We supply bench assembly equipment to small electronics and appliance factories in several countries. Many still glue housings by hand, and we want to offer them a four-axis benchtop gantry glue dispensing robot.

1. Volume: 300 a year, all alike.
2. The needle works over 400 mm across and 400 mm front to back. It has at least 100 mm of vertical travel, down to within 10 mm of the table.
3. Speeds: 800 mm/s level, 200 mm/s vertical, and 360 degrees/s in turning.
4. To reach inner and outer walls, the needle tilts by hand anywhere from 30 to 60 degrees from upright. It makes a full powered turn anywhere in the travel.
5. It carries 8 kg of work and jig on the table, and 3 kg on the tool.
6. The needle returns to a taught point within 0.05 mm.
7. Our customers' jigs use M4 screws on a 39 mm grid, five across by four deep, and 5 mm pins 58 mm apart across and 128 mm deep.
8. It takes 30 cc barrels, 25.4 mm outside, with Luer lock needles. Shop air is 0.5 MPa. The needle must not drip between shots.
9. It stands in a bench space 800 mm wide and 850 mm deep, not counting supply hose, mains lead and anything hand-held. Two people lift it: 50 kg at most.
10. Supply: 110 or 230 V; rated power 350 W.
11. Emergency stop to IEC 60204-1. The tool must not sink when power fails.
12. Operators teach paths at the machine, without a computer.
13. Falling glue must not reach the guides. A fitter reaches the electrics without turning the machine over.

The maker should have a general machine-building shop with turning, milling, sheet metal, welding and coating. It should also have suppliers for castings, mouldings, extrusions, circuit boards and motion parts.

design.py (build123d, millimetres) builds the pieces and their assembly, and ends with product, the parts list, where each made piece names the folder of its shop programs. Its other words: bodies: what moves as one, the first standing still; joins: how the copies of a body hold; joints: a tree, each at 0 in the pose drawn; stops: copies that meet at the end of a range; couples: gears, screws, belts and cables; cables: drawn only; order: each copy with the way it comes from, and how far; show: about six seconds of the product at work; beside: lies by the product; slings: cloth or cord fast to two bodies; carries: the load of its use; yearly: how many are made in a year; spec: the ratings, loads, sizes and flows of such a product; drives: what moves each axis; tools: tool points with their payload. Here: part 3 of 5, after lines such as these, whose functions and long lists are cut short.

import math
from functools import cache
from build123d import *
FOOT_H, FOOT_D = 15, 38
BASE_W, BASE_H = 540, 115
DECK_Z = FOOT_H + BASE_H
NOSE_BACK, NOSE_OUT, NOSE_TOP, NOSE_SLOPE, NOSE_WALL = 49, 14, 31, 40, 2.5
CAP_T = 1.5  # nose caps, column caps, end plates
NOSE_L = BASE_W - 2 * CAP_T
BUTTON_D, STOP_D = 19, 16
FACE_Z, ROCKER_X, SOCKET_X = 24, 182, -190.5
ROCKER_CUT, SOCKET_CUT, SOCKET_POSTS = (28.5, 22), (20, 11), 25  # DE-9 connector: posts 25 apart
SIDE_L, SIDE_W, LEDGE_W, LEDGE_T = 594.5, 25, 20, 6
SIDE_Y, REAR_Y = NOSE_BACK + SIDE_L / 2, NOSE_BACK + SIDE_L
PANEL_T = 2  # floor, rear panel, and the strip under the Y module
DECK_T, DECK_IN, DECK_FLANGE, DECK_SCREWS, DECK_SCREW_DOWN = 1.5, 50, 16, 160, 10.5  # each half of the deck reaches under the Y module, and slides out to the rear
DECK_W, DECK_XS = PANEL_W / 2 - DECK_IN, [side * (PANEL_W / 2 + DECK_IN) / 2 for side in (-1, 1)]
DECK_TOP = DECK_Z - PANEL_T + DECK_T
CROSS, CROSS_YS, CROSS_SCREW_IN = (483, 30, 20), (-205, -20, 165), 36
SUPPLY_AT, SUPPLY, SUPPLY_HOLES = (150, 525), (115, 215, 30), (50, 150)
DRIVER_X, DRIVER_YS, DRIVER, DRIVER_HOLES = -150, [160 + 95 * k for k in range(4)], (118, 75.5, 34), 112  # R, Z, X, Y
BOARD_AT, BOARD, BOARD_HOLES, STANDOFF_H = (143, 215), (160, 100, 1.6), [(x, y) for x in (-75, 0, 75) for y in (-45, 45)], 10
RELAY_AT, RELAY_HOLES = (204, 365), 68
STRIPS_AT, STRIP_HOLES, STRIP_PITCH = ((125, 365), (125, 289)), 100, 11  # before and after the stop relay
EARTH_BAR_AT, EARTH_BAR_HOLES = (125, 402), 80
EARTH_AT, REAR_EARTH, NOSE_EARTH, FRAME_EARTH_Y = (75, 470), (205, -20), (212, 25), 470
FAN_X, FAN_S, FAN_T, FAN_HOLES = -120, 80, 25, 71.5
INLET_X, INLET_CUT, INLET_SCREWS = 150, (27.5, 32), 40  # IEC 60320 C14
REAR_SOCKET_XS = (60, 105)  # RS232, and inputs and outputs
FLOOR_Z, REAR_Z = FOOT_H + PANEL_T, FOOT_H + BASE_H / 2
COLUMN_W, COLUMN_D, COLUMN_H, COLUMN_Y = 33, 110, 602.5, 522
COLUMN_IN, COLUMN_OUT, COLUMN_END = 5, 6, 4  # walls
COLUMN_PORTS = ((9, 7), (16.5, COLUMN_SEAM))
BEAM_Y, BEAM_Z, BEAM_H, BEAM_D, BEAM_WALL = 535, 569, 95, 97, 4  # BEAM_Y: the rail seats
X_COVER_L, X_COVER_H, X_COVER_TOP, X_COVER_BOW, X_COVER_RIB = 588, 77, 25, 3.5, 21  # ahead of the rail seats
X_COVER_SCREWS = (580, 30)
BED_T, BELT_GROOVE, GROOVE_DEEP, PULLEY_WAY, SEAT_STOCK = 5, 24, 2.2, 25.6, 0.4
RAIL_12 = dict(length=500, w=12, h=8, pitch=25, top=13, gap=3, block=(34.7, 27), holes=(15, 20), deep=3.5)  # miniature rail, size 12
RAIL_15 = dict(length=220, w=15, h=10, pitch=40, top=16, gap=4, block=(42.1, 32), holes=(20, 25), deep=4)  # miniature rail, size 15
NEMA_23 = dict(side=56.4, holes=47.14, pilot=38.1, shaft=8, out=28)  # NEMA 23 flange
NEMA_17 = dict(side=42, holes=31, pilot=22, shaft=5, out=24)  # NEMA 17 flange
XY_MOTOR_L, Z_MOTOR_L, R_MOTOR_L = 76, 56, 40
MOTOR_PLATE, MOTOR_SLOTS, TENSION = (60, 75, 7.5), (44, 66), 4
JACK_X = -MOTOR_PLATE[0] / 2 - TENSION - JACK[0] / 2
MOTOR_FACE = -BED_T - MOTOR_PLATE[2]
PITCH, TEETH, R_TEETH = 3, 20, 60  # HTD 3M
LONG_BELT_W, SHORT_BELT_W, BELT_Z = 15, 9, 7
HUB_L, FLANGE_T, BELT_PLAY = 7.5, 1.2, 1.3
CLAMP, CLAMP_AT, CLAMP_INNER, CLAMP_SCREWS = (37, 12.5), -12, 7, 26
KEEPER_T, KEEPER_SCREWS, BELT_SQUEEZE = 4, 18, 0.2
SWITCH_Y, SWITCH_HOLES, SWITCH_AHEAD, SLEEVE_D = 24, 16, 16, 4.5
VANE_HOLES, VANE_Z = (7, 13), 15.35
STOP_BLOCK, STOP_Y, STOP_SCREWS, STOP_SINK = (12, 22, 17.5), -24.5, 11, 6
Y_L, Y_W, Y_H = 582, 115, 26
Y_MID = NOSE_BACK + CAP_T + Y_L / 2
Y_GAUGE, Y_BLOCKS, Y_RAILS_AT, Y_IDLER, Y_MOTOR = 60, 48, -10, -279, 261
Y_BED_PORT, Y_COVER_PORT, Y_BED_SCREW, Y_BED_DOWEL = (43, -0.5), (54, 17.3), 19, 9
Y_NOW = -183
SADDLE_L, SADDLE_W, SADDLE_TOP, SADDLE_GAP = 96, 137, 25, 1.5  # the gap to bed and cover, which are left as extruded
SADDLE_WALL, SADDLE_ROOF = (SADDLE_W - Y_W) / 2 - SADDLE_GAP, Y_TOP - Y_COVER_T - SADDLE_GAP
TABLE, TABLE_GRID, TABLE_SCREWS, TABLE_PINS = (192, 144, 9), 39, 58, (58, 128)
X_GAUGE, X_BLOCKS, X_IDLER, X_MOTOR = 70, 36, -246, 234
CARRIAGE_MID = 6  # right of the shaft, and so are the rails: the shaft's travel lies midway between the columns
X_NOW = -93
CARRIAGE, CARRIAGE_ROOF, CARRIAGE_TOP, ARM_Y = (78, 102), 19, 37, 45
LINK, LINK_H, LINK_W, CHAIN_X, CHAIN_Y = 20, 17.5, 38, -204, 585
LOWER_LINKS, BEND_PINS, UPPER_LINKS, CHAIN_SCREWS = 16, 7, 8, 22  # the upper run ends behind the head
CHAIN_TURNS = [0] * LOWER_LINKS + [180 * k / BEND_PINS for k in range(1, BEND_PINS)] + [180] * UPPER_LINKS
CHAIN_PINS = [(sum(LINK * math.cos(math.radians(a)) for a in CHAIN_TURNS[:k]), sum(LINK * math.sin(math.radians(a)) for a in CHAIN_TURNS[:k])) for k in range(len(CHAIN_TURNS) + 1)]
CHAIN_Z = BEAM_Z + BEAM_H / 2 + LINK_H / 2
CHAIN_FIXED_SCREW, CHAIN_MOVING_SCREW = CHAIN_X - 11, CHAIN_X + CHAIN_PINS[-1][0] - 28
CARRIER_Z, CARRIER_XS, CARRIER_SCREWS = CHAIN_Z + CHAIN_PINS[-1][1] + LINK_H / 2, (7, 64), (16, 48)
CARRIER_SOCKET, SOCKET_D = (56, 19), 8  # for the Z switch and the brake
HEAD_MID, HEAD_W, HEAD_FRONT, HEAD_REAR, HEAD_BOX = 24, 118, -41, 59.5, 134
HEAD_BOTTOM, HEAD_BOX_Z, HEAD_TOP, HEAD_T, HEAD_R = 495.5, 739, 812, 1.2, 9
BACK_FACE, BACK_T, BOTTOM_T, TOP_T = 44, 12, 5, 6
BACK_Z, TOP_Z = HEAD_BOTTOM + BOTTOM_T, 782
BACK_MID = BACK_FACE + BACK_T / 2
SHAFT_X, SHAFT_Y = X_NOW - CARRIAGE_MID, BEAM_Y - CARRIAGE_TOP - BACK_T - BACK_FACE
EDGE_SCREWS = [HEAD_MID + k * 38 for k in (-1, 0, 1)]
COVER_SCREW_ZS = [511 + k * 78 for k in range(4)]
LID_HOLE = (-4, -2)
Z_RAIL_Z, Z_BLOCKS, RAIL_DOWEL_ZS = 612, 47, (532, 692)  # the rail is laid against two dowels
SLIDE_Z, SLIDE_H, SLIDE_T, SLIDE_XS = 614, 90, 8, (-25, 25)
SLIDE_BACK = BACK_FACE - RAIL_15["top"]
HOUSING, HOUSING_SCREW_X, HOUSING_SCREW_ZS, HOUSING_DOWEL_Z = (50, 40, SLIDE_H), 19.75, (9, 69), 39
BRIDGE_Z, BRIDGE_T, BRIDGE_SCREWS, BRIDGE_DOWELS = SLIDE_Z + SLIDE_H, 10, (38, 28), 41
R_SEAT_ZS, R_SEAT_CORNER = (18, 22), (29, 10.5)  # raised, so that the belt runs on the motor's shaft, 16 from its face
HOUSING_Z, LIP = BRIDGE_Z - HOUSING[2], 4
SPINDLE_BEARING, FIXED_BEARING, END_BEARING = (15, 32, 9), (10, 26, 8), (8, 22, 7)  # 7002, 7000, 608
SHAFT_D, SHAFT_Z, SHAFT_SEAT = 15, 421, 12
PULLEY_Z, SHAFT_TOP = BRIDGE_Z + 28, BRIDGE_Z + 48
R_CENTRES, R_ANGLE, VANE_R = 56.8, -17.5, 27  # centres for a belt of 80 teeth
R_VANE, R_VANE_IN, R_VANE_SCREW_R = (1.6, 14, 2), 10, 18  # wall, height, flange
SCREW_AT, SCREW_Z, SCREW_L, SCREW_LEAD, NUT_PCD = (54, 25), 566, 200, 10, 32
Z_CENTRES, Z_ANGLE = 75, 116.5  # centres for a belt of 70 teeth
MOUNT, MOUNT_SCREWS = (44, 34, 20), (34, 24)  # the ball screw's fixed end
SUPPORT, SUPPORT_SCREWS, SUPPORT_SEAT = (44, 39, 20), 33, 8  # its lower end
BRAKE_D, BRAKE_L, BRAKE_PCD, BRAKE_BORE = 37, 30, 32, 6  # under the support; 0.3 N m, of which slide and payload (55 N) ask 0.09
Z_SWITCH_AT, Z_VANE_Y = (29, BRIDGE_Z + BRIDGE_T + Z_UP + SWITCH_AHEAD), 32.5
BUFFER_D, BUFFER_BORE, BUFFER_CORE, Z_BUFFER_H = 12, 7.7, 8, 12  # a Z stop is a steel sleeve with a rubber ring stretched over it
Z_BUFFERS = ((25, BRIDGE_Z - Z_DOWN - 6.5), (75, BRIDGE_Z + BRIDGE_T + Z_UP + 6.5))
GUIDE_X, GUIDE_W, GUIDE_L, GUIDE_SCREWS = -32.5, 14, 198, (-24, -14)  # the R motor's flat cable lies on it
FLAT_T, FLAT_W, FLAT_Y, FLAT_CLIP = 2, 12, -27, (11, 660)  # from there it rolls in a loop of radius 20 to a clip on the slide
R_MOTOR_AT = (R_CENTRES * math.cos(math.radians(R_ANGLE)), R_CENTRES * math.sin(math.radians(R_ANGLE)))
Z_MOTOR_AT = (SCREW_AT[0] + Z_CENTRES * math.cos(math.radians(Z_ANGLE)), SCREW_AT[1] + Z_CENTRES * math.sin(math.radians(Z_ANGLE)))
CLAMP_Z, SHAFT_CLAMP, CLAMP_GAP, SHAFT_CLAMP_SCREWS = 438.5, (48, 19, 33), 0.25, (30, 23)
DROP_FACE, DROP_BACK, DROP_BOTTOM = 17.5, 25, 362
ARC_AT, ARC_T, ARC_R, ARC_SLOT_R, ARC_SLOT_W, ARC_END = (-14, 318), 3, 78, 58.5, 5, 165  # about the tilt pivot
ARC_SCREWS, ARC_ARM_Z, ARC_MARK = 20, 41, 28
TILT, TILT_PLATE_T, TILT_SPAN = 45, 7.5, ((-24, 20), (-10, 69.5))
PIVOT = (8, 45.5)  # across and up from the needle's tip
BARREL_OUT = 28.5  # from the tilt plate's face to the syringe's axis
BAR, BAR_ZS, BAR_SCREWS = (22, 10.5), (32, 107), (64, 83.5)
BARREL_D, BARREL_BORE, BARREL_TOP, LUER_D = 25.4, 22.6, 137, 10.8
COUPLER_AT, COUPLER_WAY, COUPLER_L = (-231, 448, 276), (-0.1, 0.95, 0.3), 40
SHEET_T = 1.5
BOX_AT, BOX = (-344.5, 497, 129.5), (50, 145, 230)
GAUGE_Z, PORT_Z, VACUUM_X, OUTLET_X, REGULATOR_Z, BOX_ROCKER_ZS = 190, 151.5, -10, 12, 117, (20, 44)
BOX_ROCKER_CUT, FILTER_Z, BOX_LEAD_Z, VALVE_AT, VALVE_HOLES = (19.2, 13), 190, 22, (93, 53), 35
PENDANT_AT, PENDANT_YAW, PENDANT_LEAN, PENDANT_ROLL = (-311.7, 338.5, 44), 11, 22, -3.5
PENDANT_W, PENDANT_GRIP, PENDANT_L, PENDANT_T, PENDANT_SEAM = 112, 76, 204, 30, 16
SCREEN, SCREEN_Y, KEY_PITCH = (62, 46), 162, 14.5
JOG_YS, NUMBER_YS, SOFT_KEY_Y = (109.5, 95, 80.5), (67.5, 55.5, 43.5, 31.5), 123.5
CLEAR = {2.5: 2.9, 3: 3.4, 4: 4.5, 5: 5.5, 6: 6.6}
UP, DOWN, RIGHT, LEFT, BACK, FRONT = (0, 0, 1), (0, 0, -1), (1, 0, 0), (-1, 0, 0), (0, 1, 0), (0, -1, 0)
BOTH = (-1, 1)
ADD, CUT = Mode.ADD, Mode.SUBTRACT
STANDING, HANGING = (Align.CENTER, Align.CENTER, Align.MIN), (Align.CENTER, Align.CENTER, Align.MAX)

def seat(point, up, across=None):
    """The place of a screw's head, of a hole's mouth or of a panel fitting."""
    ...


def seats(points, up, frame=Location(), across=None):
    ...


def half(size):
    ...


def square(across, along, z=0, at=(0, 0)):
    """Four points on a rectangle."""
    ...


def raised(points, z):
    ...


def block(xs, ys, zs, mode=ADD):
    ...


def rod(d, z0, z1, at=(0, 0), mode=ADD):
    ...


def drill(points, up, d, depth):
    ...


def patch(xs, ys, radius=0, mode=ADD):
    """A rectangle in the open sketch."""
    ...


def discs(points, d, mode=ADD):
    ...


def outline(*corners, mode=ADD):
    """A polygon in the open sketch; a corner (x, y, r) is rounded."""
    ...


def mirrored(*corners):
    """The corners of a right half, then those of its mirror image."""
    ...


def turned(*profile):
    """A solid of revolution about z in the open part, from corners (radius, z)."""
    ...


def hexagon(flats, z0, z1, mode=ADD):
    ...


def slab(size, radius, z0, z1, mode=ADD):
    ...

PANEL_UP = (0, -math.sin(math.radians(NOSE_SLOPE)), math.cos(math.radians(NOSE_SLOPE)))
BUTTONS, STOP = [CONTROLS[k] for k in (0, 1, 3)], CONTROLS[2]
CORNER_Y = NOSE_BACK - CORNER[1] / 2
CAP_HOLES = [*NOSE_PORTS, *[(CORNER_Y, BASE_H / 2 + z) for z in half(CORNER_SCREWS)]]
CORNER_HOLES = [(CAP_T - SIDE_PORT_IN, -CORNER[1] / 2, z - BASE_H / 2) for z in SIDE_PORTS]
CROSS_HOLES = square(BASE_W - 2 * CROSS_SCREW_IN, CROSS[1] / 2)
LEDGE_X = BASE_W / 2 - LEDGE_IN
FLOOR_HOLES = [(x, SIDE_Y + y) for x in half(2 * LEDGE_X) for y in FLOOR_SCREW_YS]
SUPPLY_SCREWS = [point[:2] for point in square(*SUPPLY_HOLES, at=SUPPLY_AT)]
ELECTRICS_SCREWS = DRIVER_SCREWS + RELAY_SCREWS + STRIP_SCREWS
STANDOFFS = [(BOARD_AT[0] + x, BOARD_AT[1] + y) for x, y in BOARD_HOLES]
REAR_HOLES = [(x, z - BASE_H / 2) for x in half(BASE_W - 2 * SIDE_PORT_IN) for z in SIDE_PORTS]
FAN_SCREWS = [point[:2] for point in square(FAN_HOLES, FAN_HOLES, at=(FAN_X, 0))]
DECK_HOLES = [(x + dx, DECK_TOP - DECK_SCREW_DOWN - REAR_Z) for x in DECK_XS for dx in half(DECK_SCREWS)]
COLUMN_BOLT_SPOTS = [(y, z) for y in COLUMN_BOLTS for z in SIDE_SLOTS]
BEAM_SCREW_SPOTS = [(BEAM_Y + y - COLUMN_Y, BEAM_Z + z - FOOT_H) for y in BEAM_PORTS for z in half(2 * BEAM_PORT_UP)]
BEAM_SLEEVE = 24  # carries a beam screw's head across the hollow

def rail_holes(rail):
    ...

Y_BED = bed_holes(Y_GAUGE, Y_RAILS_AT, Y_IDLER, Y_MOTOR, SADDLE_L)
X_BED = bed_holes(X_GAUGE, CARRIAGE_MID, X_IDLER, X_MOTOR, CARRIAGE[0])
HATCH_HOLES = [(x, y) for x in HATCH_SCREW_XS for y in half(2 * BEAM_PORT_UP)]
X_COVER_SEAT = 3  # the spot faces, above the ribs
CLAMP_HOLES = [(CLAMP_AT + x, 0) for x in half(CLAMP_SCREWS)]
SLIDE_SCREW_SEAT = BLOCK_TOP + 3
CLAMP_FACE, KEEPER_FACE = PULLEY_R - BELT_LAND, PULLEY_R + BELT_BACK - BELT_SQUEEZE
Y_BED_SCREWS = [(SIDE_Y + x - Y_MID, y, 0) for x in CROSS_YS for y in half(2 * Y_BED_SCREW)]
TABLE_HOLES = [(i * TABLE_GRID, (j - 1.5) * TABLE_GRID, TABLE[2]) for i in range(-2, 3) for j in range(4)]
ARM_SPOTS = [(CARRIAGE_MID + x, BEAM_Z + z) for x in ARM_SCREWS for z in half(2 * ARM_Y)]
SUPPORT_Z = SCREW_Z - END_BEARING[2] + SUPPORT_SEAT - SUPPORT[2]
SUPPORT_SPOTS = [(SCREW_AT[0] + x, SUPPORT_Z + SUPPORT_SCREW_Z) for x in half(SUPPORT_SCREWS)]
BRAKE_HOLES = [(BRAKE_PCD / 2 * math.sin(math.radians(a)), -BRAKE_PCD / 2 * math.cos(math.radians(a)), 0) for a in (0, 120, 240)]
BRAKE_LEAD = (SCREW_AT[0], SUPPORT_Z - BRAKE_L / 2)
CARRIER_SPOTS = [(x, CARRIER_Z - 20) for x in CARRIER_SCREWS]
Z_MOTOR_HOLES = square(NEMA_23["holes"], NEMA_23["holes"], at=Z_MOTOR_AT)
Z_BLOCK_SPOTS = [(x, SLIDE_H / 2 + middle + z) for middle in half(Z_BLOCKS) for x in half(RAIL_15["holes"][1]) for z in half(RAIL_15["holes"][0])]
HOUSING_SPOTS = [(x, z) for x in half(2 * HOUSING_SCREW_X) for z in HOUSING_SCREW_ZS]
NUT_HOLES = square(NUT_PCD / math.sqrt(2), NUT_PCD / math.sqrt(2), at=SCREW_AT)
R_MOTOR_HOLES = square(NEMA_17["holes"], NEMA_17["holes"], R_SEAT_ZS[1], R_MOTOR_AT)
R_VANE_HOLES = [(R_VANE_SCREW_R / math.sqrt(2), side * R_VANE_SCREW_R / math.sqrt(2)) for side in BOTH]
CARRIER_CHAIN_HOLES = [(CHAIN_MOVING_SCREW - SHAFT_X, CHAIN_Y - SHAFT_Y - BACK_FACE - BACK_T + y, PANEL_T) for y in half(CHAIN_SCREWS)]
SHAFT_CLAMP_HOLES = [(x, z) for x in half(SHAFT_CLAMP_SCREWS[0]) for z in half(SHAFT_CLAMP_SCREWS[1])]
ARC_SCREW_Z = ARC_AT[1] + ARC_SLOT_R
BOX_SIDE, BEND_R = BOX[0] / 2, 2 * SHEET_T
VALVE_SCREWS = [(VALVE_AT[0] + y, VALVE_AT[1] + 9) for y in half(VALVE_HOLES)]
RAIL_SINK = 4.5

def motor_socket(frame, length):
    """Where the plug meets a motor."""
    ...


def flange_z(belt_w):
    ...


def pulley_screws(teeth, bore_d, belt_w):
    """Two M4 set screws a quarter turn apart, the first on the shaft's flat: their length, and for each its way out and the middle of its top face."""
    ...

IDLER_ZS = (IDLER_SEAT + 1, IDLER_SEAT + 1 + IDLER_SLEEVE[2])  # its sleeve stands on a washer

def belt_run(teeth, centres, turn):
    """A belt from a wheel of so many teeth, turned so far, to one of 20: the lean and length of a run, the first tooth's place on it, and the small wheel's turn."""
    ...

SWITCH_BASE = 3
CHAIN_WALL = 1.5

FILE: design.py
def make_drag_chain():  # its origin is the first pin, at the fixed end
    side, high = LINK_W / 2, LINK_H / 2
    links = [Pos(*pin) * Rot(0, 0, turn) for pin, turn in zip(CHAIN_PINS, CHAIN_TURNS)]
    end_x, end_z = CHAIN_PINS[-1]
    brackets = (((0, -high), (0, high), (-10, high), (-14, 5), (-42, -4), (-42, -high)), ((end_x, end_z + high), (end_x - 36, end_z + high), (end_x - 36, end_z + 2), (end_x, end_z - high)))
    with BuildSketch() as web:
        with Locations(*[link * Pos(LINK / 2, 0) for link in links]):
            SlotCenterToCenter(LINK, LINK_H)
        for bracket in brackets:
            outline(*bracket)
    with BuildSketch() as cheek:  # each link's outer cheek laps over the one before
        patch((0, LINK), half(LINK_H))
        Circle(high)
        discs([(LINK, 0)], LINK_H + 1.2, CUT)
        Circle(3.2, mode=CUT)
        Circle(2.2)
    with BuildSketch() as bars:
        for length, z in ((LINK - 2, CHAIN_WALL / 2 - high), (LINK - 7, high - CHAIN_WALL / 2)):
            with Locations(*[link * Pos(LINK / 2, z) for link in links]):
                Rectangle(length, CHAIN_WALL)
        patch((-18, -1), (-high, CHAIN_WALL - high))
        patch((end_x - 36, end_x - 1), (end_z + high - CHAIN_WALL, end_z + high))
    with BuildPart() as chain:
        extrude(Plane.XZ * bars.sketch, side - 1, both=True)
        drill([(CHAIN_FIXED_SCREW - CHAIN_X, y, -high) for y in half(CHAIN_SCREWS)], DOWN, CLEAR[4], CHAIN_WALL)
        drill([(CHAIN_MOVING_SCREW - CHAIN_X, y, end_z + high) for y in half(CHAIN_SCREWS)], UP, CLEAR[4], CHAIN_WALL)
        extrude([(Plane.XZ.offset(y) * web.sketch).face() for y in (side - 1.5, 0.6 - side)], 0.9, FRONT)
        extrude([face for y in (side - 0.6, -side) for link in links for face in (Plane.XZ.offset(y) * link * cheek.sketch).faces()], 0.6, FRONT)
    return chain.part


# ================================================================ Bought: controls and electrics

def make_button_body():
    with BuildPart() as body:
        turned((0, -30), (8.5, -30), (8.5, -16), (BUTTON_D / 2, -16), (BUTTON_D / 2, 0), (11, 0), (11, 0.8), (9.5, 2), (8.5, 2), (8.5, -4), (0, -4))
    return body.part


def make_button_cap():
    with BuildPart() as cap:
        turned((0, -1.5), (8.45, -1.5), (8.45, 2.2, 0.4), (0, 2.2))
    return cap.part


def make_stop_body():
    with BuildPart() as body:
        turned((0, -36), (7.5, -36), (7.5, -14), (STOP_D / 2, -14), (STOP_D / 2, 0), (11.5, 0), (11.5, 8, 1), (6, 8), (6, 0), (0, 0))
    return body.part


def make_stop_head():
    with BuildPart() as head:
        turned((0, 3), (5.95, 3), (5.95, 10), (13.2, 10, 0.8), (14.5, 18.5, 1.8), (7, 21, 15), (0, 21))
    return head.part


def make_rocker_housing(cut, panel):
    with BuildPart() as housing:
        slab((cut[0] - 0.1, cut[1] - 0.1), 1.7, -17, 0)
        slab((cut[0] + 2.5, cut[1] + 3), 1, 0, 2.2)
        with BuildSketch(Plane.XZ):  # the barbs
            outline(*mirrored((cut[0] / 2 - 0.1, -panel - 6), (cut[0] / 2 + 0.5, -panel)))
        extrude(amount=3, both=True)
        block(half(cut[0] - 6), half(cut[1] - 4), (-4, 2.2), CUT)
    return housing.part


def make_rocker(cut):
    end = cut[0] / 2 - 3.1
    with BuildPart() as rocker:
        with BuildSketch(Plane.XZ):
            outline((-end, -3.9), (end, -3.9), (end, 2.2), (end - 1.5, 7.5, 0.8), (0, 3.8, 15), (-end, 3.2, 0.5))
        extrude(amount=cut[1] / 2 - 2.05, both=True)
    return rocker.part


JACK_H, D_SHELL = 4, mirrored((7.2, -4.1, 2.4), (8.9, 4.1, 2.4))  # DE-9 shell


def make_d_socket():  # its flange lies behind the panel
    with BuildPart() as socket:
        slab((31, 12.5), 1, -4, 0)
        slab((19, 10.5), 2, -12, 0)
        with BuildSketch():
            outline(*D_SHELL)
        extrude(amount=6)
        drill([(x, 0, 0) for x in half(SOCKET_POSTS)], UP, 3, 4)
    return socket.part


PLUG_L = 44


def make_d_plug():
    with BuildPart() as plug:
        slab((33.5, 15.5), 1.5, JACK_H, JACK_H + 6)
        with BuildSketch(Plane.XZ):
            outline(*mirrored((15.8, JACK_H + 6), (15.8, 17, 1), (9.4, 17), (9.4, 26, 4), (6, 32, 1)))
        extrude(amount=6.5, both=True)
        rod(7, 32, PLUG_L)
        for k in range(5):  # ribs of the bend guard
            rod(10.4 - 0.4 * k, 32.8 + 2.4 * k, 34.4 + 2.4 * k)
        with BuildSketch(Plane.XY.offset(0.3)):
            outline(*D_SHELL)
            offset(amount=0.5)
            outline(*D_SHELL, mode=CUT)
        extrude(amount=JACK_H - 0.3)
        drill([(x, 0, 17) for x in half(SOCKET_POSTS)], UP, 3.2, 17)
    return plug.part


def make_plug_screw():
    with BuildPart() as screw:
        turned((0, 1.1), (1.5, 1.1), (1.5, 17), (3, 17), (2.7, 43, 0.5), (0, 43))
        block(half(3.6), half(0.8), (41.5, 43), CUT)
        block(half(0.8), half(3.6), (41.5, 43), CUT)
    return screw.part


def make_inlet():  # IEC 60320 C14
    with BuildPart() as inlet:
        slab((INLET_CUT[0] - 0.3, INLET_CUT[1] - 0.3), 2, -20, 0)
        slab((INLET_SCREWS + 10, 36), 4, 0, 3)
        with BuildSketch(Plane.XY.offset(3)):
            outline(*mirrored((12.2, -3), (12.2, 8.5), (7, 13.5)))
        extrude(amount=-17, mode=CUT)
        for x, y in ((-7, 3), (0, 7), (7, 3)):
            block((x - 1, x + 1), (y - 2, y + 2), (-14, 0))
        block(half(24), (-14, -6), (2.4, 3), CUT)  # fuse drawer
        drill([(x, 0, 3) for x in half(INLET_SCREWS)], UP, CLEAR[3], 3)
    return inlet.part


SUPPLY_STEP = (15, 16)


def make_supply():
    front = -SUPPLY[1] / 2
    with BuildPart() as supply:
        Box(*SUPPLY, align=STANDING)
        block(half(SUPPLY[0] - 4), (front, front + SUPPLY_STEP[0]), (SUPPLY_STEP[1], SUPPLY[2]), CUT)  # terminals
        rod(56, SUPPLY[2] - 1.5, SUPPLY[2], (15, 55), CUT)  # its own fan
        drill(square(*SUPPLY_HOLES), DOWN, 4, 5)
    return supply.part


DRIVER_PLUG_Y, FLANGE_H = 28, 3


def make_driver():
    with BuildPart() as driver:
        slab(DRIVER[:2], 2, 0, FLANGE_H)
        block(half(DRIVER_HOLES - 10), half(DRIVER[1]), (0, DRIVER[2] - 8))
        block(half(84), (DRIVER_PLUG_Y - 5, DRIVER_PLUG_Y + 5), (0, DRIVER[2]))  # plugs for signals, power and motor
        with BuildSketch():
            with Locations(*[(x, 0) for x in half(DRIVER_HOLES + 6)]):
                SlotCenterToCenter(6, CLEAR[4])
        extrude(amount=FLANGE_H, mode=CUT)
    return driver.part


RELAY_H, STRIP_H = 36, 15


def make_relay():
    with BuildPart() as relay:
        slab((16, RELAY_HOLES + 12), 4, 0, FLANGE_H)
        slab((33, 50), 2, 0, RELAY_H)
        drill([(0, y, FLANGE_H) for y in half(RELAY_HOLES)], UP, CLEAR[4], FLANGE_H)
    return relay.part


def make_terminal_strip():  # a plus bar that feeds six ways, each through its blade fuse, and a 0 V bar with a screw for each
    with BuildPart() as strip:
        slab((STRIP_HOLES + 10, 16), 2, 0, FLANGE_H)
        block(half(8 * STRIP_PITCH), half(40), (0, STRIP_H))
        block(half(8 * STRIP_PITCH), (-8, -6.5), (0, STRIP_H + 5))  # between the bars
        with Locations((-STRIP_PITCH / 2, 0, STRIP_H)):
            with GridLocations(STRIP_PITCH, 0, 6, 1):
                Box(4, 11, 8, align=STANDING)
        drill([(x, 0, FLANGE_H) for x in half(STRIP_HOLES)], UP, CLEAR[4], FLANGE_H)
    return strip.part


def make_earth_bar():
    with BuildPart() as bar:
        slab((EARTH_BAR_HOLES + 10, 10), 2, 0, FLANGE_H)
        block(half(EARTH_BAR_HOLES - 14), half(10), (0, STRIP_H))
        drill([(x, 0, FLANGE_H) for x in half(EARTH_BAR_HOLES)], UP, CLEAR[4], FLANGE_H)
    return bar.part


def make_earth_tag():
    with BuildPart() as tag:
        rod(8.5, 0, 0.8)
        block((-9, 0), half(4), (0, 0.8))
        block((-20, -8), half(6), (0, 5))
        rod(4.3, 0, 0.8, mode=CUT)
    return tag.part


def make_fan():
    with BuildPart() as fan:
        with BuildSketch():
            RectangleRounded(FAN_S, FAN_S, 4)
            Circle(FAN_S / 2 - 2, mode=CUT)
            discs(square(FAN_HOLES, FAN_HOLES), 4.3, CUT)
        extrude(amount=FAN_T)
        rod(32, 1, FAN_T)
        block(half(FAN_S - 2), half(4), (FAN_T - 2, FAN_T))
        with Locations(*[Rot(0, 0, k * 360 / 7) * Pos(25, 0, 11) * Rot(40, 0, 0) for k in range(7)]):
            Box(22, 18, 1.2)
    return fan.part


# ================================================================ Bought: air, syringe and pendant

GAUGE_D, GAUGE_OUT, GAUGE_IN = 45, 8, 30

EJECTOR_IN, OUTLET_IN, REGULATOR_IN, FILTER_IN, VALVE = 28, 16, 48, 14, (95, 32, 18)
PORT_DEEP, FITTING_H, TEE = 6, 16.7, (28, 14, 18)  # the tee's run, and its branch's height and reach
PORTS = {  # M5 ports inside the box, with the way that they face
    "Regulator": (DOWN, [(0, 10, -REGULATOR_IN), (-10, -8, -REGULATOR_IN), (10, -8, -REGULATOR_IN)]),  # in, gauge, out
    "Glue valve": (FRONT, [(x, -VALVE[1] / 2, VALVE[2] / 2) for x in (-11, 5, 21)]),  # in, out, exhaust
    "Vacuum valve": (DOWN, [(0, y, -EJECTOR_IN) for y in (7.5, -7.5)]),  # supply, vacuum
    "Gauge": (DOWN, [(0, 0, -GAUGE_IN)]), "Air outlet": (DOWN, [(0, 0, -OUTLET_IN)]), "Air filter": (DOWN, [(0, 0, -FILTER_IN)])}


def air_ports(name):
    drill(PORTS[name][1], PORTS[name][0], 5, PORT_DEEP)


def make_air_fitting():
    with BuildPart() as fitting:
        hexagon(10, 0, 4)
        turned((0, -4), (2.5, -4), (2.5, 0), (4.9, 0), (4.9, FITTING_H - 2.2), (3, FITTING_H - 2.2), (3, FITTING_H - 1), (4.5, FITTING_H - 1), (4.5, FITTING_H), (0, FITTING_H))
        rod(4, FITTING_H - 15, FITTING_H, mode=CUT)
        rod(2.5, -4, FITTING_H, mode=CUT)
    return fitting.part


def make_air_tee():
    run, high, reach = TEE
    with BuildPart() as tee:
        hexagon(10, 0, 4)
        turned((0, -4), (2.5, -4), (2.5, 0), (4.9, 0), (4.9, run, 0.5), (0, run))
        with Locations(seat((reach, 0, high), RIGHT)):
            Cylinder(4.5, reach, align=HANGING)
        drill([(reach, 0, high)], RIGHT, 4, reach - 5)
        drill([(reach, 0, high)], RIGHT, 2.5, reach)
        rod(4, high + 2, run, mode=CUT)
        rod(2.5, -4, run, mode=CUT)
    return tee.part


def make_gauge_case():
    with BuildPart() as case:
        turned((0, -GAUGE_IN), (18, -GAUGE_IN), (18, 0), (GAUGE_D / 2, 0), (GAUGE_D / 2, GAUGE_OUT, 3.5), (18, GAUGE_OUT), (18, 2), (0, 2))
        air_ports("Gauge")
    return case.part


def make_gauge_dial():
    with BuildPart() as dial:
        rod(36, 2, 3)
        with BuildSketch(Plane.XY.offset(3)):
            with PolarLocations(14.5, 21, -45, 270, endpoint=True):
                Rectangle(3, 0.5)
        extrude(amount=-0.3, mode=CUT)
        rod(2, 2, 3, mode=CUT)
    return dial.part


def make_gauge_pointer():
    with BuildPart() as pointer:
        with BuildSketch(Plane.XY.offset(3)):
            outline((-8, 1.6), (-8, -1.6), (14, -0.3), (14, 0.3))
            Circle(2.6)
        extrude(amount=1)
        rod(2, 2, 3)
    return pointer.part


def make_vacuum_valve():
    with BuildPart() as valve:
        slab((16, 28), 2, -EJECTOR_IN, -SHEET_T)
        turned((0, -SHEET_T), (5, -SHEET_T), (5, 8), (2, 8), (2, 13), (4.2, 13), (4.2, 25, 0.6), (0, 25))
        air_ports("Vacuum valve")
    return valve.part


def collet_seat(*mouths):
    with Locations(*mouths):
        Cylinder(4.25, 5, align=HANGING, mode=CUT)
        with Locations((0, 0, -3.4)):
            Cylinder(4.9, 1.7, align=HANGING, mode=CUT)


def make_bulkhead():
    with BuildPart() as fitting:
        hexagon(14, 0, 6)
        turned((0, -OUTLET_IN), (6, -OUTLET_IN), (6, 14, 0.8), (0, 14))
        rod(6, -2, 14, mode=CUT)
        rod(4, -OUTLET_IN, 0, mode=CUT)
        air_ports("Air outlet")
        collet_seat(Pos(0, 0, 14))
    return fitting.part


def make_release_collar():
    with BuildPart() as collar:
        turned((3, -5), (4.8, -5), (4.8, -3.45), (4.2, -3.45), (4.2, 1.5), (5.8, 1.5), (5.8, 3.5, 0.6), (3, 3.5))
    return collar.part


COUPLER_MOUTHS = [seat((0, 0, end * (COUPLER_L / 2 - 3.5)), (0, 0, end)) for end in BOTH]


def make_coupler():
    end = COUPLER_L / 2 - 3.5
    with BuildPart() as coupler:
        turned((3, -end), (6.2, -end, 0.6), (6.2, -4), (5.2, -3), (5.2, 3), (6.2, 4), (6.2, end, 0.6), (3, end))
        collet_seat(*COUPLER_MOUTHS)
    return coupler.part


def make_regulator():
    with BuildPart() as regulator:
        slab((38, 38), 6, -REGULATOR_IN, -SHEET_T)
        turned((0, -SHEET_T), (15, -SHEET_T), (15, 9), (13.5, 9), (13.5, 14), (14.5, 14), (13.5, 32, 2), (0, 32))
        with Locations((0, 0, 16)):
            with PolarLocations(14.8, 12):
                Cylinder(1.5, 16, align=STANDING, mode=CUT)
        air_ports("Regulator")
    return regulator.part


def make_air_filter():
    with BuildPart() as body:
        turned((0, -FILTER_IN), (6, -FILTER_IN), (6, 0), (12, 0), (12, 46, 4), (5.5, 46), (5.5, 58), (3, 58), (3, 48), (0, 48))
        rod(4, -FILTER_IN, 48, mode=CUT)
        air_ports("Air filter")
    return body.part


def make_glue_valve():
    with BuildPart() as valve:
        block((-VALVE[0] + 60, 28), half(VALVE[1]), (0, VALVE[2]))
        block((-VALVE[0] + 28, -VALVE[0] + 60), half(VALVE[1] - 6), (0.5, VALVE[2] + 4))  # coil
        drill([(x, 0, VALVE[2]) for x in half(VALVE_HOLES)], UP, 3.3, VALVE[2])
        air_ports("Glue valve")
    return valve.part


LUER_Z, FLANGE_R, BARREL_LIP = BAR_ZS[0] - 8, 21, 2.5


def make_barrel():
    with BuildPart() as barrel:
        seat_z, flange = BAR_ZS[0], BARREL_TOP - BARREL_LIP
        turned((2.8, LUER_Z), (LUER_D / 2, LUER_Z), (LUER_D / 2, seat_z), (8, seat_z), (BARREL_D / 2, seat_z + 4, 2), (BARREL_D / 2, flange), (FLANGE_R, flange), (FLANGE_R, BARREL_TOP),
               (BARREL_BORE / 2, BARREL_TOP), (BARREL_BORE / 2, seat_z + 5.5), (1.2, seat_z + 1.4), (1.2, seat_z - 1), (2.8, seat_z - 1))
        Box(2 * FLANGE_R, BARREL_D + 1, 2 * BARREL_TOP, mode=Mode.INTERSECT)
    return barrel.part


def make_needle():
    with BuildPart() as needle:
        turned((0.2, 0), (0.4, 0), (2.3, 19), (2.8, 20), (2.8, LUER_Z + 6.5), (1.6, LUER_Z + 6.5), (1.6, 19))
    return needle.part


def make_piston():
    with BuildPart() as piston:
        turned((0, 0), (BARREL_BORE / 2, 4), (BARREL_BORE / 2, 12), (10.3, 12), (10.3, 4.8), (0, 1))
    return piston.part


O_RING_Z, NIPPLE_Z = BARREL_TOP - 9, BARREL_TOP + 20


def make_adapter():
    flange = BARREL_TOP - BARREL_LIP
    with BuildPart() as adapter:
        with BuildSketch(Plane.XY.offset(BARREL_TOP)):
            outline((23.5, -8, 5), (23.5, 8, 5), (0, 15, 13), (-23.5, 8, 5), (-23.5, -8, 5), (0, -15, 13))
        extrude(amount=5)
        fillet(adapter.edges().group_by(Axis.Z)[-1], 3)
        for side in BOTH:  # bayonet lugs
            block((side * 17.5, side * 23.5), half(12), (flange - 2.5, BARREL_TOP))
        rod(2 * FLANGE_R + 0.3, flange - 0.05, BARREL_TOP, mode=CUT)
        turned((0, O_RING_Z - 4), (11.1, O_RING_Z - 4, 0.8), (11.1, O_RING_Z - 1.3), (9.7, O_RING_Z - 1.3), (9.7, O_RING_Z + 1.3), (11.1, O_RING_Z + 1.3), (11.1, BARREL_TOP + 5),
               (4, BARREL_TOP + 8), (4, NIPPLE_Z - 8), (5.5, NIPPLE_Z - 8, 0.8), (5.5, NIPPLE_Z - 2, 0.8), (3.8, NIPPLE_Z - 2), (3.8, NIPPLE_Z), (0, NIPPLE_Z))
        rod(2.5, O_RING_Z - 4, NIPPLE_Z, mode=CUT)
    return adapter.part


def make_o_ring():  # squeezed from 2 to 1.6
    with BuildPart() as ring:
        Torus(10.5, 1)
    return ring.part


def pendant_face():
    grip, head = PENDANT_GRIP / 2, PENDANT_W / 2
    with BuildSketch() as face:
        outline((grip - 2, 0, 8), (grip, 86, 40), (head, 120, 24), (head - 1, PENDANT_L - 5, 8), (0, PENDANT_L + 1, 300), (1 - head, PENDANT_L - 5, 8), (-head, 120, 24), (-grip, 86, 40), (2 - grip, 0, 8))
    return face.sketch


def make_pendant_front():
    with BuildPart() as front:
        extrude(pendant_face(), -PENDANT_SEAM)
        chamfer(front.edges().group_by(Axis.Z)[-1], 5)
        for border, deep in ((4, 0.5), (0, 2)):  # the screen's surround, and its window
            block(half(SCREEN[0] + 2 * border), [SCREEN_Y + y for y in half(SCREEN[1] + 2 * border)], (-deep, 0), CUT)
    return front.part


def make_pendant_back():
    with BuildPart() as back:
        extrude(Plane.XY.offset(-PENDANT_SEAM) * pendant_face(), PENDANT_SEAM - PENDANT_T)
        fillet(back.edges().group_by(Axis.Z)[0], 6)
        with BuildSketch(Plane.XY.offset(-PENDANT_SEAM - 0.5)):  # the handle
            outline(*mirrored((33, PENDANT_L - 8), (30, PENDANT_L + 21, 8)))
            outline(*mirrored((26.5, PENDANT_L - 8), (24.5, PENDANT_L + 13, 4)), mode=CUT)
            discs([(0, PENDANT_L - 2)], 36, CUT)  # the notch by which it hangs
        extrude(amount=-8)
    return back.part


def make_pendant_screen():
    with BuildPart() as screen:
        block(half(SCREEN[0]), half(SCREEN[1]), (-2, -0.8))
    return screen.part


def make_key(width, height):
    with BuildPart() as key:
        slab((width, height), 1.8, 0, 0.8)
    return key.part


PENDANT_LEAD = (0, -33.4, -PENDANT_T / 2)


def make_pendant_plug():  # an elbow, on which the pendant stands
    with BuildPart() as plug:
        with BuildSketch(Plane.XY.offset(-PENDANT_T / 2)):
            outline(*mirrored((7, PENDANT_LEAD[1]), (16.5, -12), (16.5, 0)))
        extrude(amount=7, both=True)
        with Locations(PENDANT_LEAD):
            Sphere(7.5)
    return plug.part


# ================================================================ Places

Y_AXIS, X_AXIS = seat((0, Y_MID, DECK_Z + BED_T), UP, BACK), seat((0, BEAM_Y, BEAM_Z), FRONT, RIGHT)
Y_SLIDE, X_SLIDE = Y_AXIS * Pos(Y_NOW, 0), X_AXIS * Pos(X_NOW, 0)
Y, X, Z, R = range(4)  # the order of copies that the axes share
BEDS, SLIDES = ((Y_AXIS, Y_BED), (X_AXIS, X_BED)), (Y_SLIDE, X_SLIDE)  # whatever both axes have, Y's copies come first
SIDES = [Pos(side * BASE_W / 2, SIDE_Y, FOOT_H) * Rot(0, 0, 90 - 90 * side) for side in BOTH]
CORNERS = [Pos(side * NOSE_L / 2, CORNER_Y, REAR_Z) * Rot(0, 90 - 90 * side, 0) for side in BOTH]
CROSSES = [Pos(0, SIDE_Y + y, DECK_Z - PANEL_T) for y in CROSS_YS]
COLUMNS = [Pos(side * BASE_W / 2, COLUMN_Y, FOOT_H) for side in BOTH]
NOSE, REAR, BOX_PLACE, HEAD = Pos(0, 0, FOOT_H), Pos(0, REAR_Y, REAR_Z), Pos(*BOX_AT), Pos(SHAFT_X, SHAFT_Y)
TABLE_PLACE = Pos(0, Y_MID + Y_NOW, DECK_Z + BED_T + SADDLE_TOP)
BUTTON_SEATS, STOP_SEAT = seats(BUTTONS, PANEL_UP, NOSE, RIGHT), NOSE * seat(STOP, PANEL_UP, RIGHT)
ROCKER_SEAT, FRONT_SOCKET = seats([(x, 0, FACE_Z) for x in (ROCKER_X, SOCKET_X)], FRONT, NOSE, RIGHT)
REAR_SOCKETS = seats([(x, PANEL_T, 0) for x in REAR_SOCKET_XS], BACK, REAR, UP)
INLET_SEAT, FAN_SEAT = REAR * seat((INLET_X, PANEL_T, 0), BACK, LEFT), REAR * seat((FAN_X, 0, 0), FRONT, RIGHT)
DECKS = [Pos(x, REAR_Y + PANEL_T, DECK_TOP) for x in DECK_XS]
EARTH_SEATS = [seat((*EARTH_AT, FLOOR_Z), UP, BACK), REAR * seat((REAR_EARTH[0], 0, REAR_EARTH[1]), FRONT, RIGHT), NOSE * seat((*NOSE_EARTH, NOSE_WALL), UP, FRONT),
               *[deck * seat((0, 0, -DECK_SCREW_DOWN), FRONT, RIGHT) for deck in DECKS], seat((LEDGE_X, FRAME_EARTH_Y, FLOOR_Z + LEDGE_T), UP, BACK)]
TAG_TOP = 1.3  # a toothed washer and a tag

LONG_TURN = 180 / TEETH
MOTOR_SEATS = [Y_AXIS * Pos(Y_MOTOR, 0, MOTOR_FACE), X_AXIS * Pos(X_MOTOR, 0, MOTOR_FACE)]
MOTOR_CASES = [MOTOR_SEATS[0] * Rot(0, 0, -90), MOTOR_SEATS[1]]
LONG_PULLEYS = [motor * Pos(0, 0, BELT_Z - MOTOR_FACE) * Rot(0, 0, LONG_TURN) for motor in MOTOR_SEATS]
IDLERS = [Y_AXIS * Pos(Y_IDLER, 0), X_AXIS * Pos(X_IDLER, 0)]
RAILS = [axis * Pos(x, y) for axis, x, gauge in ((Y_AXIS, Y_RAILS_AT, Y_GAUGE), (X_AXIS, CARRIAGE_MID, X_GAUGE)) for y in half(gauge)]
RAIL_BLOCKS = [slide * Pos(x, y) for slide, along, gauge in ((Y_SLIDE, Y_BLOCKS, Y_GAUGE), (X_SLIDE, X_BLOCKS, X_GAUGE)) for x, y, _ in square(along, gauge)]
CLAMPS, JACKS = [slide * Pos(CLAMP_AT, 0) for slide in SLIDES], [motor * Pos(JACK_X, 0) for motor in MOTOR_SEATS]
END_STOPS = [axis * Pos(x, STOP_Y) * Rot(0, 0, turn) for axis, holes in BEDS for (x, _, _), turn in zip(holes["stops"][::2], (0, 180))]

Z_RAIL = HEAD * seat((0, BACK_FACE, Z_RAIL_Z), FRONT, UP)
Z_RAIL_BLOCKS = [Z_RAIL * Pos(SLIDE_Z + SLIDE_H / 2 + z - Z_RAIL_Z, 0) for z in half(Z_BLOCKS)]
SLIDE_FACE, BRIDGE = SLIDE_BACK - SLIDE_T, HEAD * Pos(0, 0, BRIDGE_Z)
SPINDLE_BEARINGS = [HEAD * Pos(0, 0, z) for z in (HOUSING_Z + LIP, BRIDGE_Z - SPINDLE_BEARING[2])]
BALL_SCREW = HEAD * Pos(*SCREW_AT)
FIXED_BEARINGS = [BALL_SCREW * Pos(0, 0, TOP_Z - k * FIXED_BEARING[2]) for k in (2, 1)]
END_BEARING_PLACE = BALL_SCREW * Pos(0, 0, SCREW_Z - END_BEARING[2])
SUPPORT_PLACE = BALL_SCREW * Pos(0, 0, SUPPORT_Z)
Z_BELT_Z, R_BELT_Z = TOP_Z + TOP_T + 1 + HUB_L + flange_z(SHORT_BELT_W), PULLEY_Z + flange_z(SHORT_BELT_W)
Z_TURN = Rot(0, 0, Z_ANGLE + belt_run(TEETH, Z_CENTRES, -Z_ANGLE)[3])
R_TURN = Rot(0, 0, R_ANGLE + belt_run(R_TEETH, R_CENTRES, -R_ANGLE)[3])
Z_MOTOR, R_MOTOR = HEAD * Pos(*Z_MOTOR_AT, TOP_Z), BRIDGE * Pos(*R_MOTOR_AT, R_SEAT_ZS[0])
MOTOR_PLUGS = [case * Pos(*motor_socket(frame, length)) for case, frame, length in (*[(case, NEMA_23, XY_MOTOR_L) for case in MOTOR_CASES], (Z_MOTOR, NEMA_23, Z_MOTOR_L), (R_MOTOR, NEMA_17, R_MOTOR_L))]
Z_PULLEYS = [BALL_SCREW * Pos(0, 0, Z_BELT_Z), HEAD * Pos(*Z_MOTOR_AT, Z_BELT_Z) * Z_TURN]
R_PULLEY, SHAFT_PULLEY = HEAD * Pos(*R_MOTOR_AT, R_BELT_Z) * R_TURN, HEAD * Pos(0, 0, R_BELT_Z) * Rot(180, 0, 0)
CARRIER = HEAD * Pos(0, BACK_FACE + BACK_T, CARRIER_Z)
HEAD_SOCKETS = [CARRIER * seat((*CARRIER_SOCKET, 0), DOWN), HEAD * Pos(*LID_HOLE, TOP_Z + TOP_T)]  # for the Z switch and the brake; for the R motor and its switch
GUIDE, FLAT_CLIP_SEAT = HEAD * Pos(0, FLAT_Y, TOP_Z + TOP_T), HEAD * seat((HOUSING_SCREW_X, -HOUSING[1] / 2, FLAT_CLIP[1]), FRONT, RIGHT)
R_VANE_PLACE = HEAD * Pos(0, 0, PULLEY_Z) * Rot(180, 0, 0)
HOME_SWITCHES = [axis * Pos(*holes["lead"][0]) for axis, holes in BEDS] + [HEAD * seat((Z_SWITCH_AT[0], BACK_FACE, Z_SWITCH_AT[1]), FRONT, UP), BRIDGE * Pos(0, -VANE_R, BRIDGE_T)]
VANES = [*[slide * seat((-length / 2, SWITCH_Y, VANE_Z), LEFT, BACK) for slide, length in zip(SLIDES, (SADDLE_L, CARRIAGE[0]))],
         BRIDGE * seat((Z_SWITCH_AT[0], Z_VANE_Y, BRIDGE_T), UP, LEFT)]
LEAD_SLEEVES = [*HOME_SWITCHES[:Z], HOME_SWITCHES[Z] * Pos(0, 0, BRIDGE_T - BACK_T), HOME_SWITCHES[R], HEAD * seat((BRAKE_LEAD[0], BACK_FACE + BACK_T - BRIDGE_T, BRAKE_LEAD[1]), FRONT)]

CLAMP_PLACE = HEAD * Pos(0, 0, CLAMP_Z)
ARC = HEAD * Pos(ARC_AT[0], DROP_FACE, ARC_AT[1])
TILTED = ARC * Pos(0, -ARC_T, 0) * Rot(0, -TILT, 0)
TILT_CLAMP = TILTED * seat((0, ARC_T, ARC_SLOT_R), BACK)
SYRINGE = TILTED * Pos(-PIVOT[0], -TILT_PLATE_T - BARREL_OUT, -PIVOT[1])  # at the needle's tip
COUPLER = seat(COUPLER_AT, COUPLER_WAY)
GAUGE, VACUUM, OUTLET, REGULATOR = seats([(0, 0, GAUGE_Z), (VACUUM_X, 0, PORT_Z), (OUTLET_X, 0, PORT_Z), (0, 0, REGULATOR_Z)], FRONT, BOX_PLACE, RIGHT)
BOX_ROCKERS = seats([(0, 0, z) for z in BOX_ROCKER_ZS], FRONT, BOX_PLACE, RIGHT)
FILTER, VALVE_SEAT = BOX_PLACE * seat((0, BOX[1], FILTER_Z), BACK), BOX_PLACE * seat((BOX_SIDE - SHEET_T, VALVE_AT[0], VALVE_SCREWS[0][1]), LEFT, BACK)
FITTINGS = [place for name, frame in (("Regulator", REGULATOR), ("Glue valve", VALVE_SEAT), ("Vacuum valve", VACUUM), ("Gauge", GAUGE), ("Air outlet", OUTLET)) for place in seats(PORTS[name][1], PORTS[name][0], frame)]
TEE_SEAT = BOX_PLACE * seat((0, BOX[1] - FILTER_IN, FILTER_Z), FRONT, DOWN)
PENDANT = Pos(*PENDANT_AT) * Rot(0, 0, PENDANT_YAW) * Rot(90 - PENDANT_LEAN, 0, 0) * Rot(0, 0, PENDANT_ROLL)
KEY_XS = [(k - 1.5) * KEY_PITCH for k in range(4)]
KEYS = {"Jog key": [(x, y) for x in KEY_XS[:3] for y in JOG_YS if (x, y) != (KEY_XS[1], JOG_YS[1])], "Speed key": [(KEY_XS[1], JOG_YS[1])], "Halt key": [(KEY_XS[3], JOG_YS[2])],
        "Mode key": [(KEY_XS[3], y) for y in (*JOG_YS[:2], NUMBER_YS[0])],
        "Number key": [(x, y) for x in KEY_XS for y in NUMBER_YS if (x, y) != (KEY_XS[3], NUMBER_YS[0])] + [(x, SOFT_KEY_Y) for x in KEY_XS[::3]]}


def on_floor(points, above=0):
    return [Pos(x, y, FLOOR_Z + above) for x, y in points]


def on_all(frames, points, up=UP, across=None):
    return [place for frame in frames for place in seats(points, up, frame, across)]


def on_beds(what, z=0, up=UP):
    return [axis * seat((x, y, z), up) for axis, holes in BEDS for x, y, _ in holes[what]]


def on_head(spots, y, up=FRONT):
    return seats([(x, y, z) for x, z in spots], up, HEAD)


def on_both_sides(x, spots, frame=Location()):
    return [frame * seat((side * x, y, z), (side, 0, 0)) for side in BOTH for y, z in spots]


def set_screws(pulleys, *pulley):
    length, tops = pulley_screws(*pulley)
    return f"ISO4026 M4x{length}", [place * seat(top, out) for place in pulleys for out, top in tops]


COLUMN_FRAME = Pos(0, COLUMN_Y, FOOT_H)
X_COVER_SPACER = BEAM_Y - COLUMN_Y
SCREWS = {
    "Cross member screw": ("ISO4762 M5x20", on_all(CROSSES, raised(CROSS_HOLES, -6))),
    "Corner block screw": ("ISO4762 M5x16", on_all(CORNERS, [(x, y + 5, z) for x, y, z in CORNER_HOLES], FRONT)),
    "Nose cap screw": ("ISO7380 M4x10", on_both_sides(BASE_W / 2, CAP_HOLES, NOSE)),
    "Rear panel screw": ("ISO7380 M5x12", seats([(x, PANEL_T, z) for x, z in REAR_HOLES], BACK, REAR)),
    "Deck screw": ("ISO7380 M4x8", seats([(x, PANEL_T + DECK_T, z) for x, z in DECK_HOLES], BACK, REAR)),
    "Floor screw": ("ISO7380 M4x8", seats(raised(FLOOR_HOLES, FOOT_H), DOWN)),
    "Supply screw": ("ISO7380 M4x6", seats(raised(SUPPLY_SCREWS, FOOT_H), DOWN)),
    "Electrics screw": ("ISO7380 M4x8", on_floor(ELECTRICS_SCREWS, FLANGE_H)),
    "Earth screw": ("ISO7380 M4x8", [place * seat((0, 0, -t), DOWN) for place, t in zip(EARTH_SEATS, (PANEL_T, PANEL_T, NOSE_WALL, DECK_T, DECK_T))]),
    "Frame earth screw": ("ISO7380 M4x6", [EARTH_SEATS[-1] * Pos(0, 0, TAG_TOP)]),
    "Board screw": ("ISO7380 M3x6", on_floor(STANDOFFS, STANDOFF_H + BOARD[2])),
    "Fan screw": ("ISO7380 M4x35", seats([(x, PANEL_T, z) for x, z in FAN_SCREWS], BACK, REAR)),
    "Inlet screw": ("ISO7380 M3x8", seats([(x, 0, 3) for x in half(INLET_SCREWS)], UP, INLET_SEAT)),
    "Column bolt": ("ISO4762 M6x12", on_both_sides(BASE_W / 2 + COLUMN_IN, COLUMN_BOLT_SPOTS, COLUMN_FRAME)),
    "Beam screw": ("ISO4762 M4x40", on_both_sides(BASE_W / 2 + COLUMN_IN + BEAM_SLEEVE, BEAM_SCREW_SPOTS, COLUMN_FRAME)),
    "Column cap screw": ("ISO7380 M4x8", [post * Pos(side * x, y, COLUMN_H + CAP_T) for side, post in zip(BOTH, COLUMNS) for x, y in COLUMN_PORTS]),
    "Beam cover screw": ("ISO4762 M3x16", seats(square(*X_COVER_SCREWS, X_COVER_RIB + X_COVER_SEAT), UP, X_AXIS)),
    "Motor screw": ("ISO4762 M4x12", on_all(MOTOR_SEATS, square(NEMA_23["holes"], NEMA_23["holes"], -5), DOWN)),
    "Tensioning screw": ("ISO4762 M4x12", on_beds("motor", MOTOR_FACE, DOWN)),
    "Jack block screw": ("ISO4762 M4x12", on_beds("jack", MOTOR_FACE, DOWN)),
    "Jack screw": ("ISO4762 M4x20", on_all(MOTOR_SEATS, [(-MOTOR_PLATE[0] / 2 - 20, 0, MOTOR_PLATE[2] / 2)], LEFT)),
    "Pulley set screw": set_screws(LONG_PULLEYS, TEETH, NEMA_23["shaft"], LONG_BELT_W),
    "Idler screw": ("ISO7380 M5x20", on_beds("idler", IDLER_ZS[1])),
    "Stop block screw": ("ISO4762 M4x16", on_beds("stops", STOP_BLOCK[2] - STOP_SINK)),
    "Buffer screw": ("ISO7380 M4x20", on_head(Z_BUFFERS, BACK_FACE - Z_BUFFER_H)),
    "Hatch screw": ("ISO7380 M3x6", seats(raised(HATCH_HOLES, -BEAM_D - CAP_T), DOWN, X_AXIS)),
    "Rail screw": ("ISO4762 M3x8", on_beds("rails", RAIL_12["h"] - RAIL_SINK)),
    "Block screw": ("ISO7380 M3x6", on_all(RAIL_BLOCKS, square(*RAIL_12["holes"], SLIDE_SCREW_SEAT))),
    "Belt clamp screw": ("ISO7380 M3x8", on_all(SLIDES, raised(CLAMP_HOLES, SLIDE_SCREW_SEAT))),
    "Keeper screw": ("ISO7380 M3x10", on_all(CLAMPS, [(x, KEEPER_FACE + KEEPER_T, BELT_Z) for x in half(KEEPER_SCREWS)], BACK)),
    "Switch screw": ("ISO7380 M3x8", on_all(HOME_SWITCHES, [(0, y, SWITCH_BASE) for y in half(SWITCH_HOLES)])),
    "Vane screw": ("ISO4762 M2.5x5", on_all(VANES, [(x, 0, 1) for x in VANE_HOLES])),
    "R vane screw": ("ISO4762 M2.5x6", seats(raised(R_VANE_HOLES, R_VANE[2]), UP, R_VANE_PLACE)),
    "Y bed screw": ("ISO7380 M4x16", seats(Y_BED_SCREWS, UP, Y_AXIS)),
    "End plate screw": ("ISO7380 M4x10", on_both_sides(Y_L / 2 + CAP_T, [(y, Y_BED_PORT[1]) for y in half(2 * Y_BED_PORT[0])], Y_AXIS)),
    "Y cover screw": ("ISO7380 M3x8", on_both_sides(Y_L / 2 + CAP_T, [(y, Y_COVER_PORT[1]) for y in half(2 * Y_COVER_PORT[0])], Y_AXIS)),
    "Table screw": ("ISO4762 M5x12", seats(square(SADDLE_W - SADDLE_WALL, TABLE_SCREWS, TABLE[2] - 5.5), UP, TABLE_PLACE)),
    "Jig screw": ("ISO4762 M4x8", seats(TABLE_HOLES[-4:], UP, TABLE_PLACE)),

    "Back plate screw": ("ISO4762 M4x16", on_head(ARM_SPOTS, BACK_FACE + 4.5)),
    "Z rail screw": ("ISO4762 M3x12", seats([(x, 0, RAIL_15["h"] - RAIL_SINK) for x in rail_holes(RAIL_15)], UP, Z_RAIL)),
    "Z block screw": ("ISO4762 M3x8", on_head([(x, SLIDE_Z + z) for x, z in Z_BLOCK_SPOTS], SLIDE_FACE + 3.3)),
    "Housing screw": ("ISO4762 M4x40", on_head([(x, HOUSING_Z + z) for x, z in HOUSING_SPOTS], 7 - HOUSING[1] / 2)),
    "Bridge plate screw": ("ISO4762 M4x12", seats(square(*BRIDGE_SCREWS, BRIDGE_T - 4.5), UP, BRIDGE)),
    "Ball nut screw": ("ISO4762 M4x16", seats(raised(NUT_HOLES, -10), DOWN, BRIDGE)),
    "R motor screw": ("ISO4762 M3x8", seats(R_MOTOR_HOLES, UP, BRIDGE)),
    "Support screw": ("ISO4762 M4x50", on_head(SUPPORT_SPOTS, BACK_FACE - SUPPORT[1])),
    "Brake screw": ("ISO4762 M2.5x35", seats(raised(BRAKE_HOLES, -BRAKE_L), DOWN, SUPPORT_PLACE)),
    "Guide screw": ("ISO7380 M4x6", seats([(x, 0, SHEET_T) for x in GUIDE_SCREWS], UP, GUIDE)),
    "Clip screw": ("ISO7380 M3x8", [FLAT_CLIP_SEAT * Pos(0, 0, 2)]),
    "Top plate screw": ("ISO4762 M4x16", seats(raised([(x, BACK_MID) for x in EDGE_SCREWS] + square(*MOUNT_SCREWS, at=SCREW_AT), TOP_Z + TOP_T), UP, HEAD)),
    "Z motor screw": ("ISO4762 M4x16", seats(raised(Z_MOTOR_HOLES, TOP_Z - 5), DOWN, HEAD)),
    "Z pulley set screw": set_screws(Z_PULLEYS, TEETH, NEMA_23["shaft"], SHORT_BELT_W),
    "R pulley set screw": set_screws([R_PULLEY], TEETH, NEMA_17["shaft"], SHORT_BELT_W),
    "Shaft pulley set screw": set_screws([SHAFT_PULLEY], R_TEETH, SHAFT_SEAT, SHORT_BELT_W),
    "Bottom plate screw": ("ISO7380 M4x12", seats([(x, BACK_MID, HEAD_BOTTOM) for x in EDGE_SCREWS], DOWN, HEAD)),
    "Head cover screw": ("ISO7380 M4x8", on_both_sides(HEAD_W / 2, [(BACK_MID, z) for z in COVER_SCREW_ZS], HEAD * Pos(HEAD_MID, 0))),
    "Carrier screw": ("ISO7380 M4x10", on_head(CARRIER_SPOTS, BACK_FACE + BACK_T + PANEL_T, BACK)),
    "Chain foot screw": ("ISO7380 M4x6", [Pos(CHAIN_FIXED_SCREW, CHAIN_Y + y, CHAIN_Z - LINK_H / 2 + CHAIN_WALL) for y in half(CHAIN_SCREWS)]),
    "Chain head screw": ("ISO7380 M4x8", seats(CARRIER_CHAIN_HOLES, UP, CARRIER)),
    "Shaft clamp screw": ("ISO4762 M4x25", seats([(x, 4.5 - SHAFT_CLAMP[1], z) for x, z in SHAFT_CLAMP_HOLES], FRONT, CLAMP_PLACE)),
    "Arc plate screw": ("ISO7380 M4x10", on_head([(x, ARC_SCREW_Z) for x in half(ARC_SCREWS)], DROP_FACE - ARC_T)),
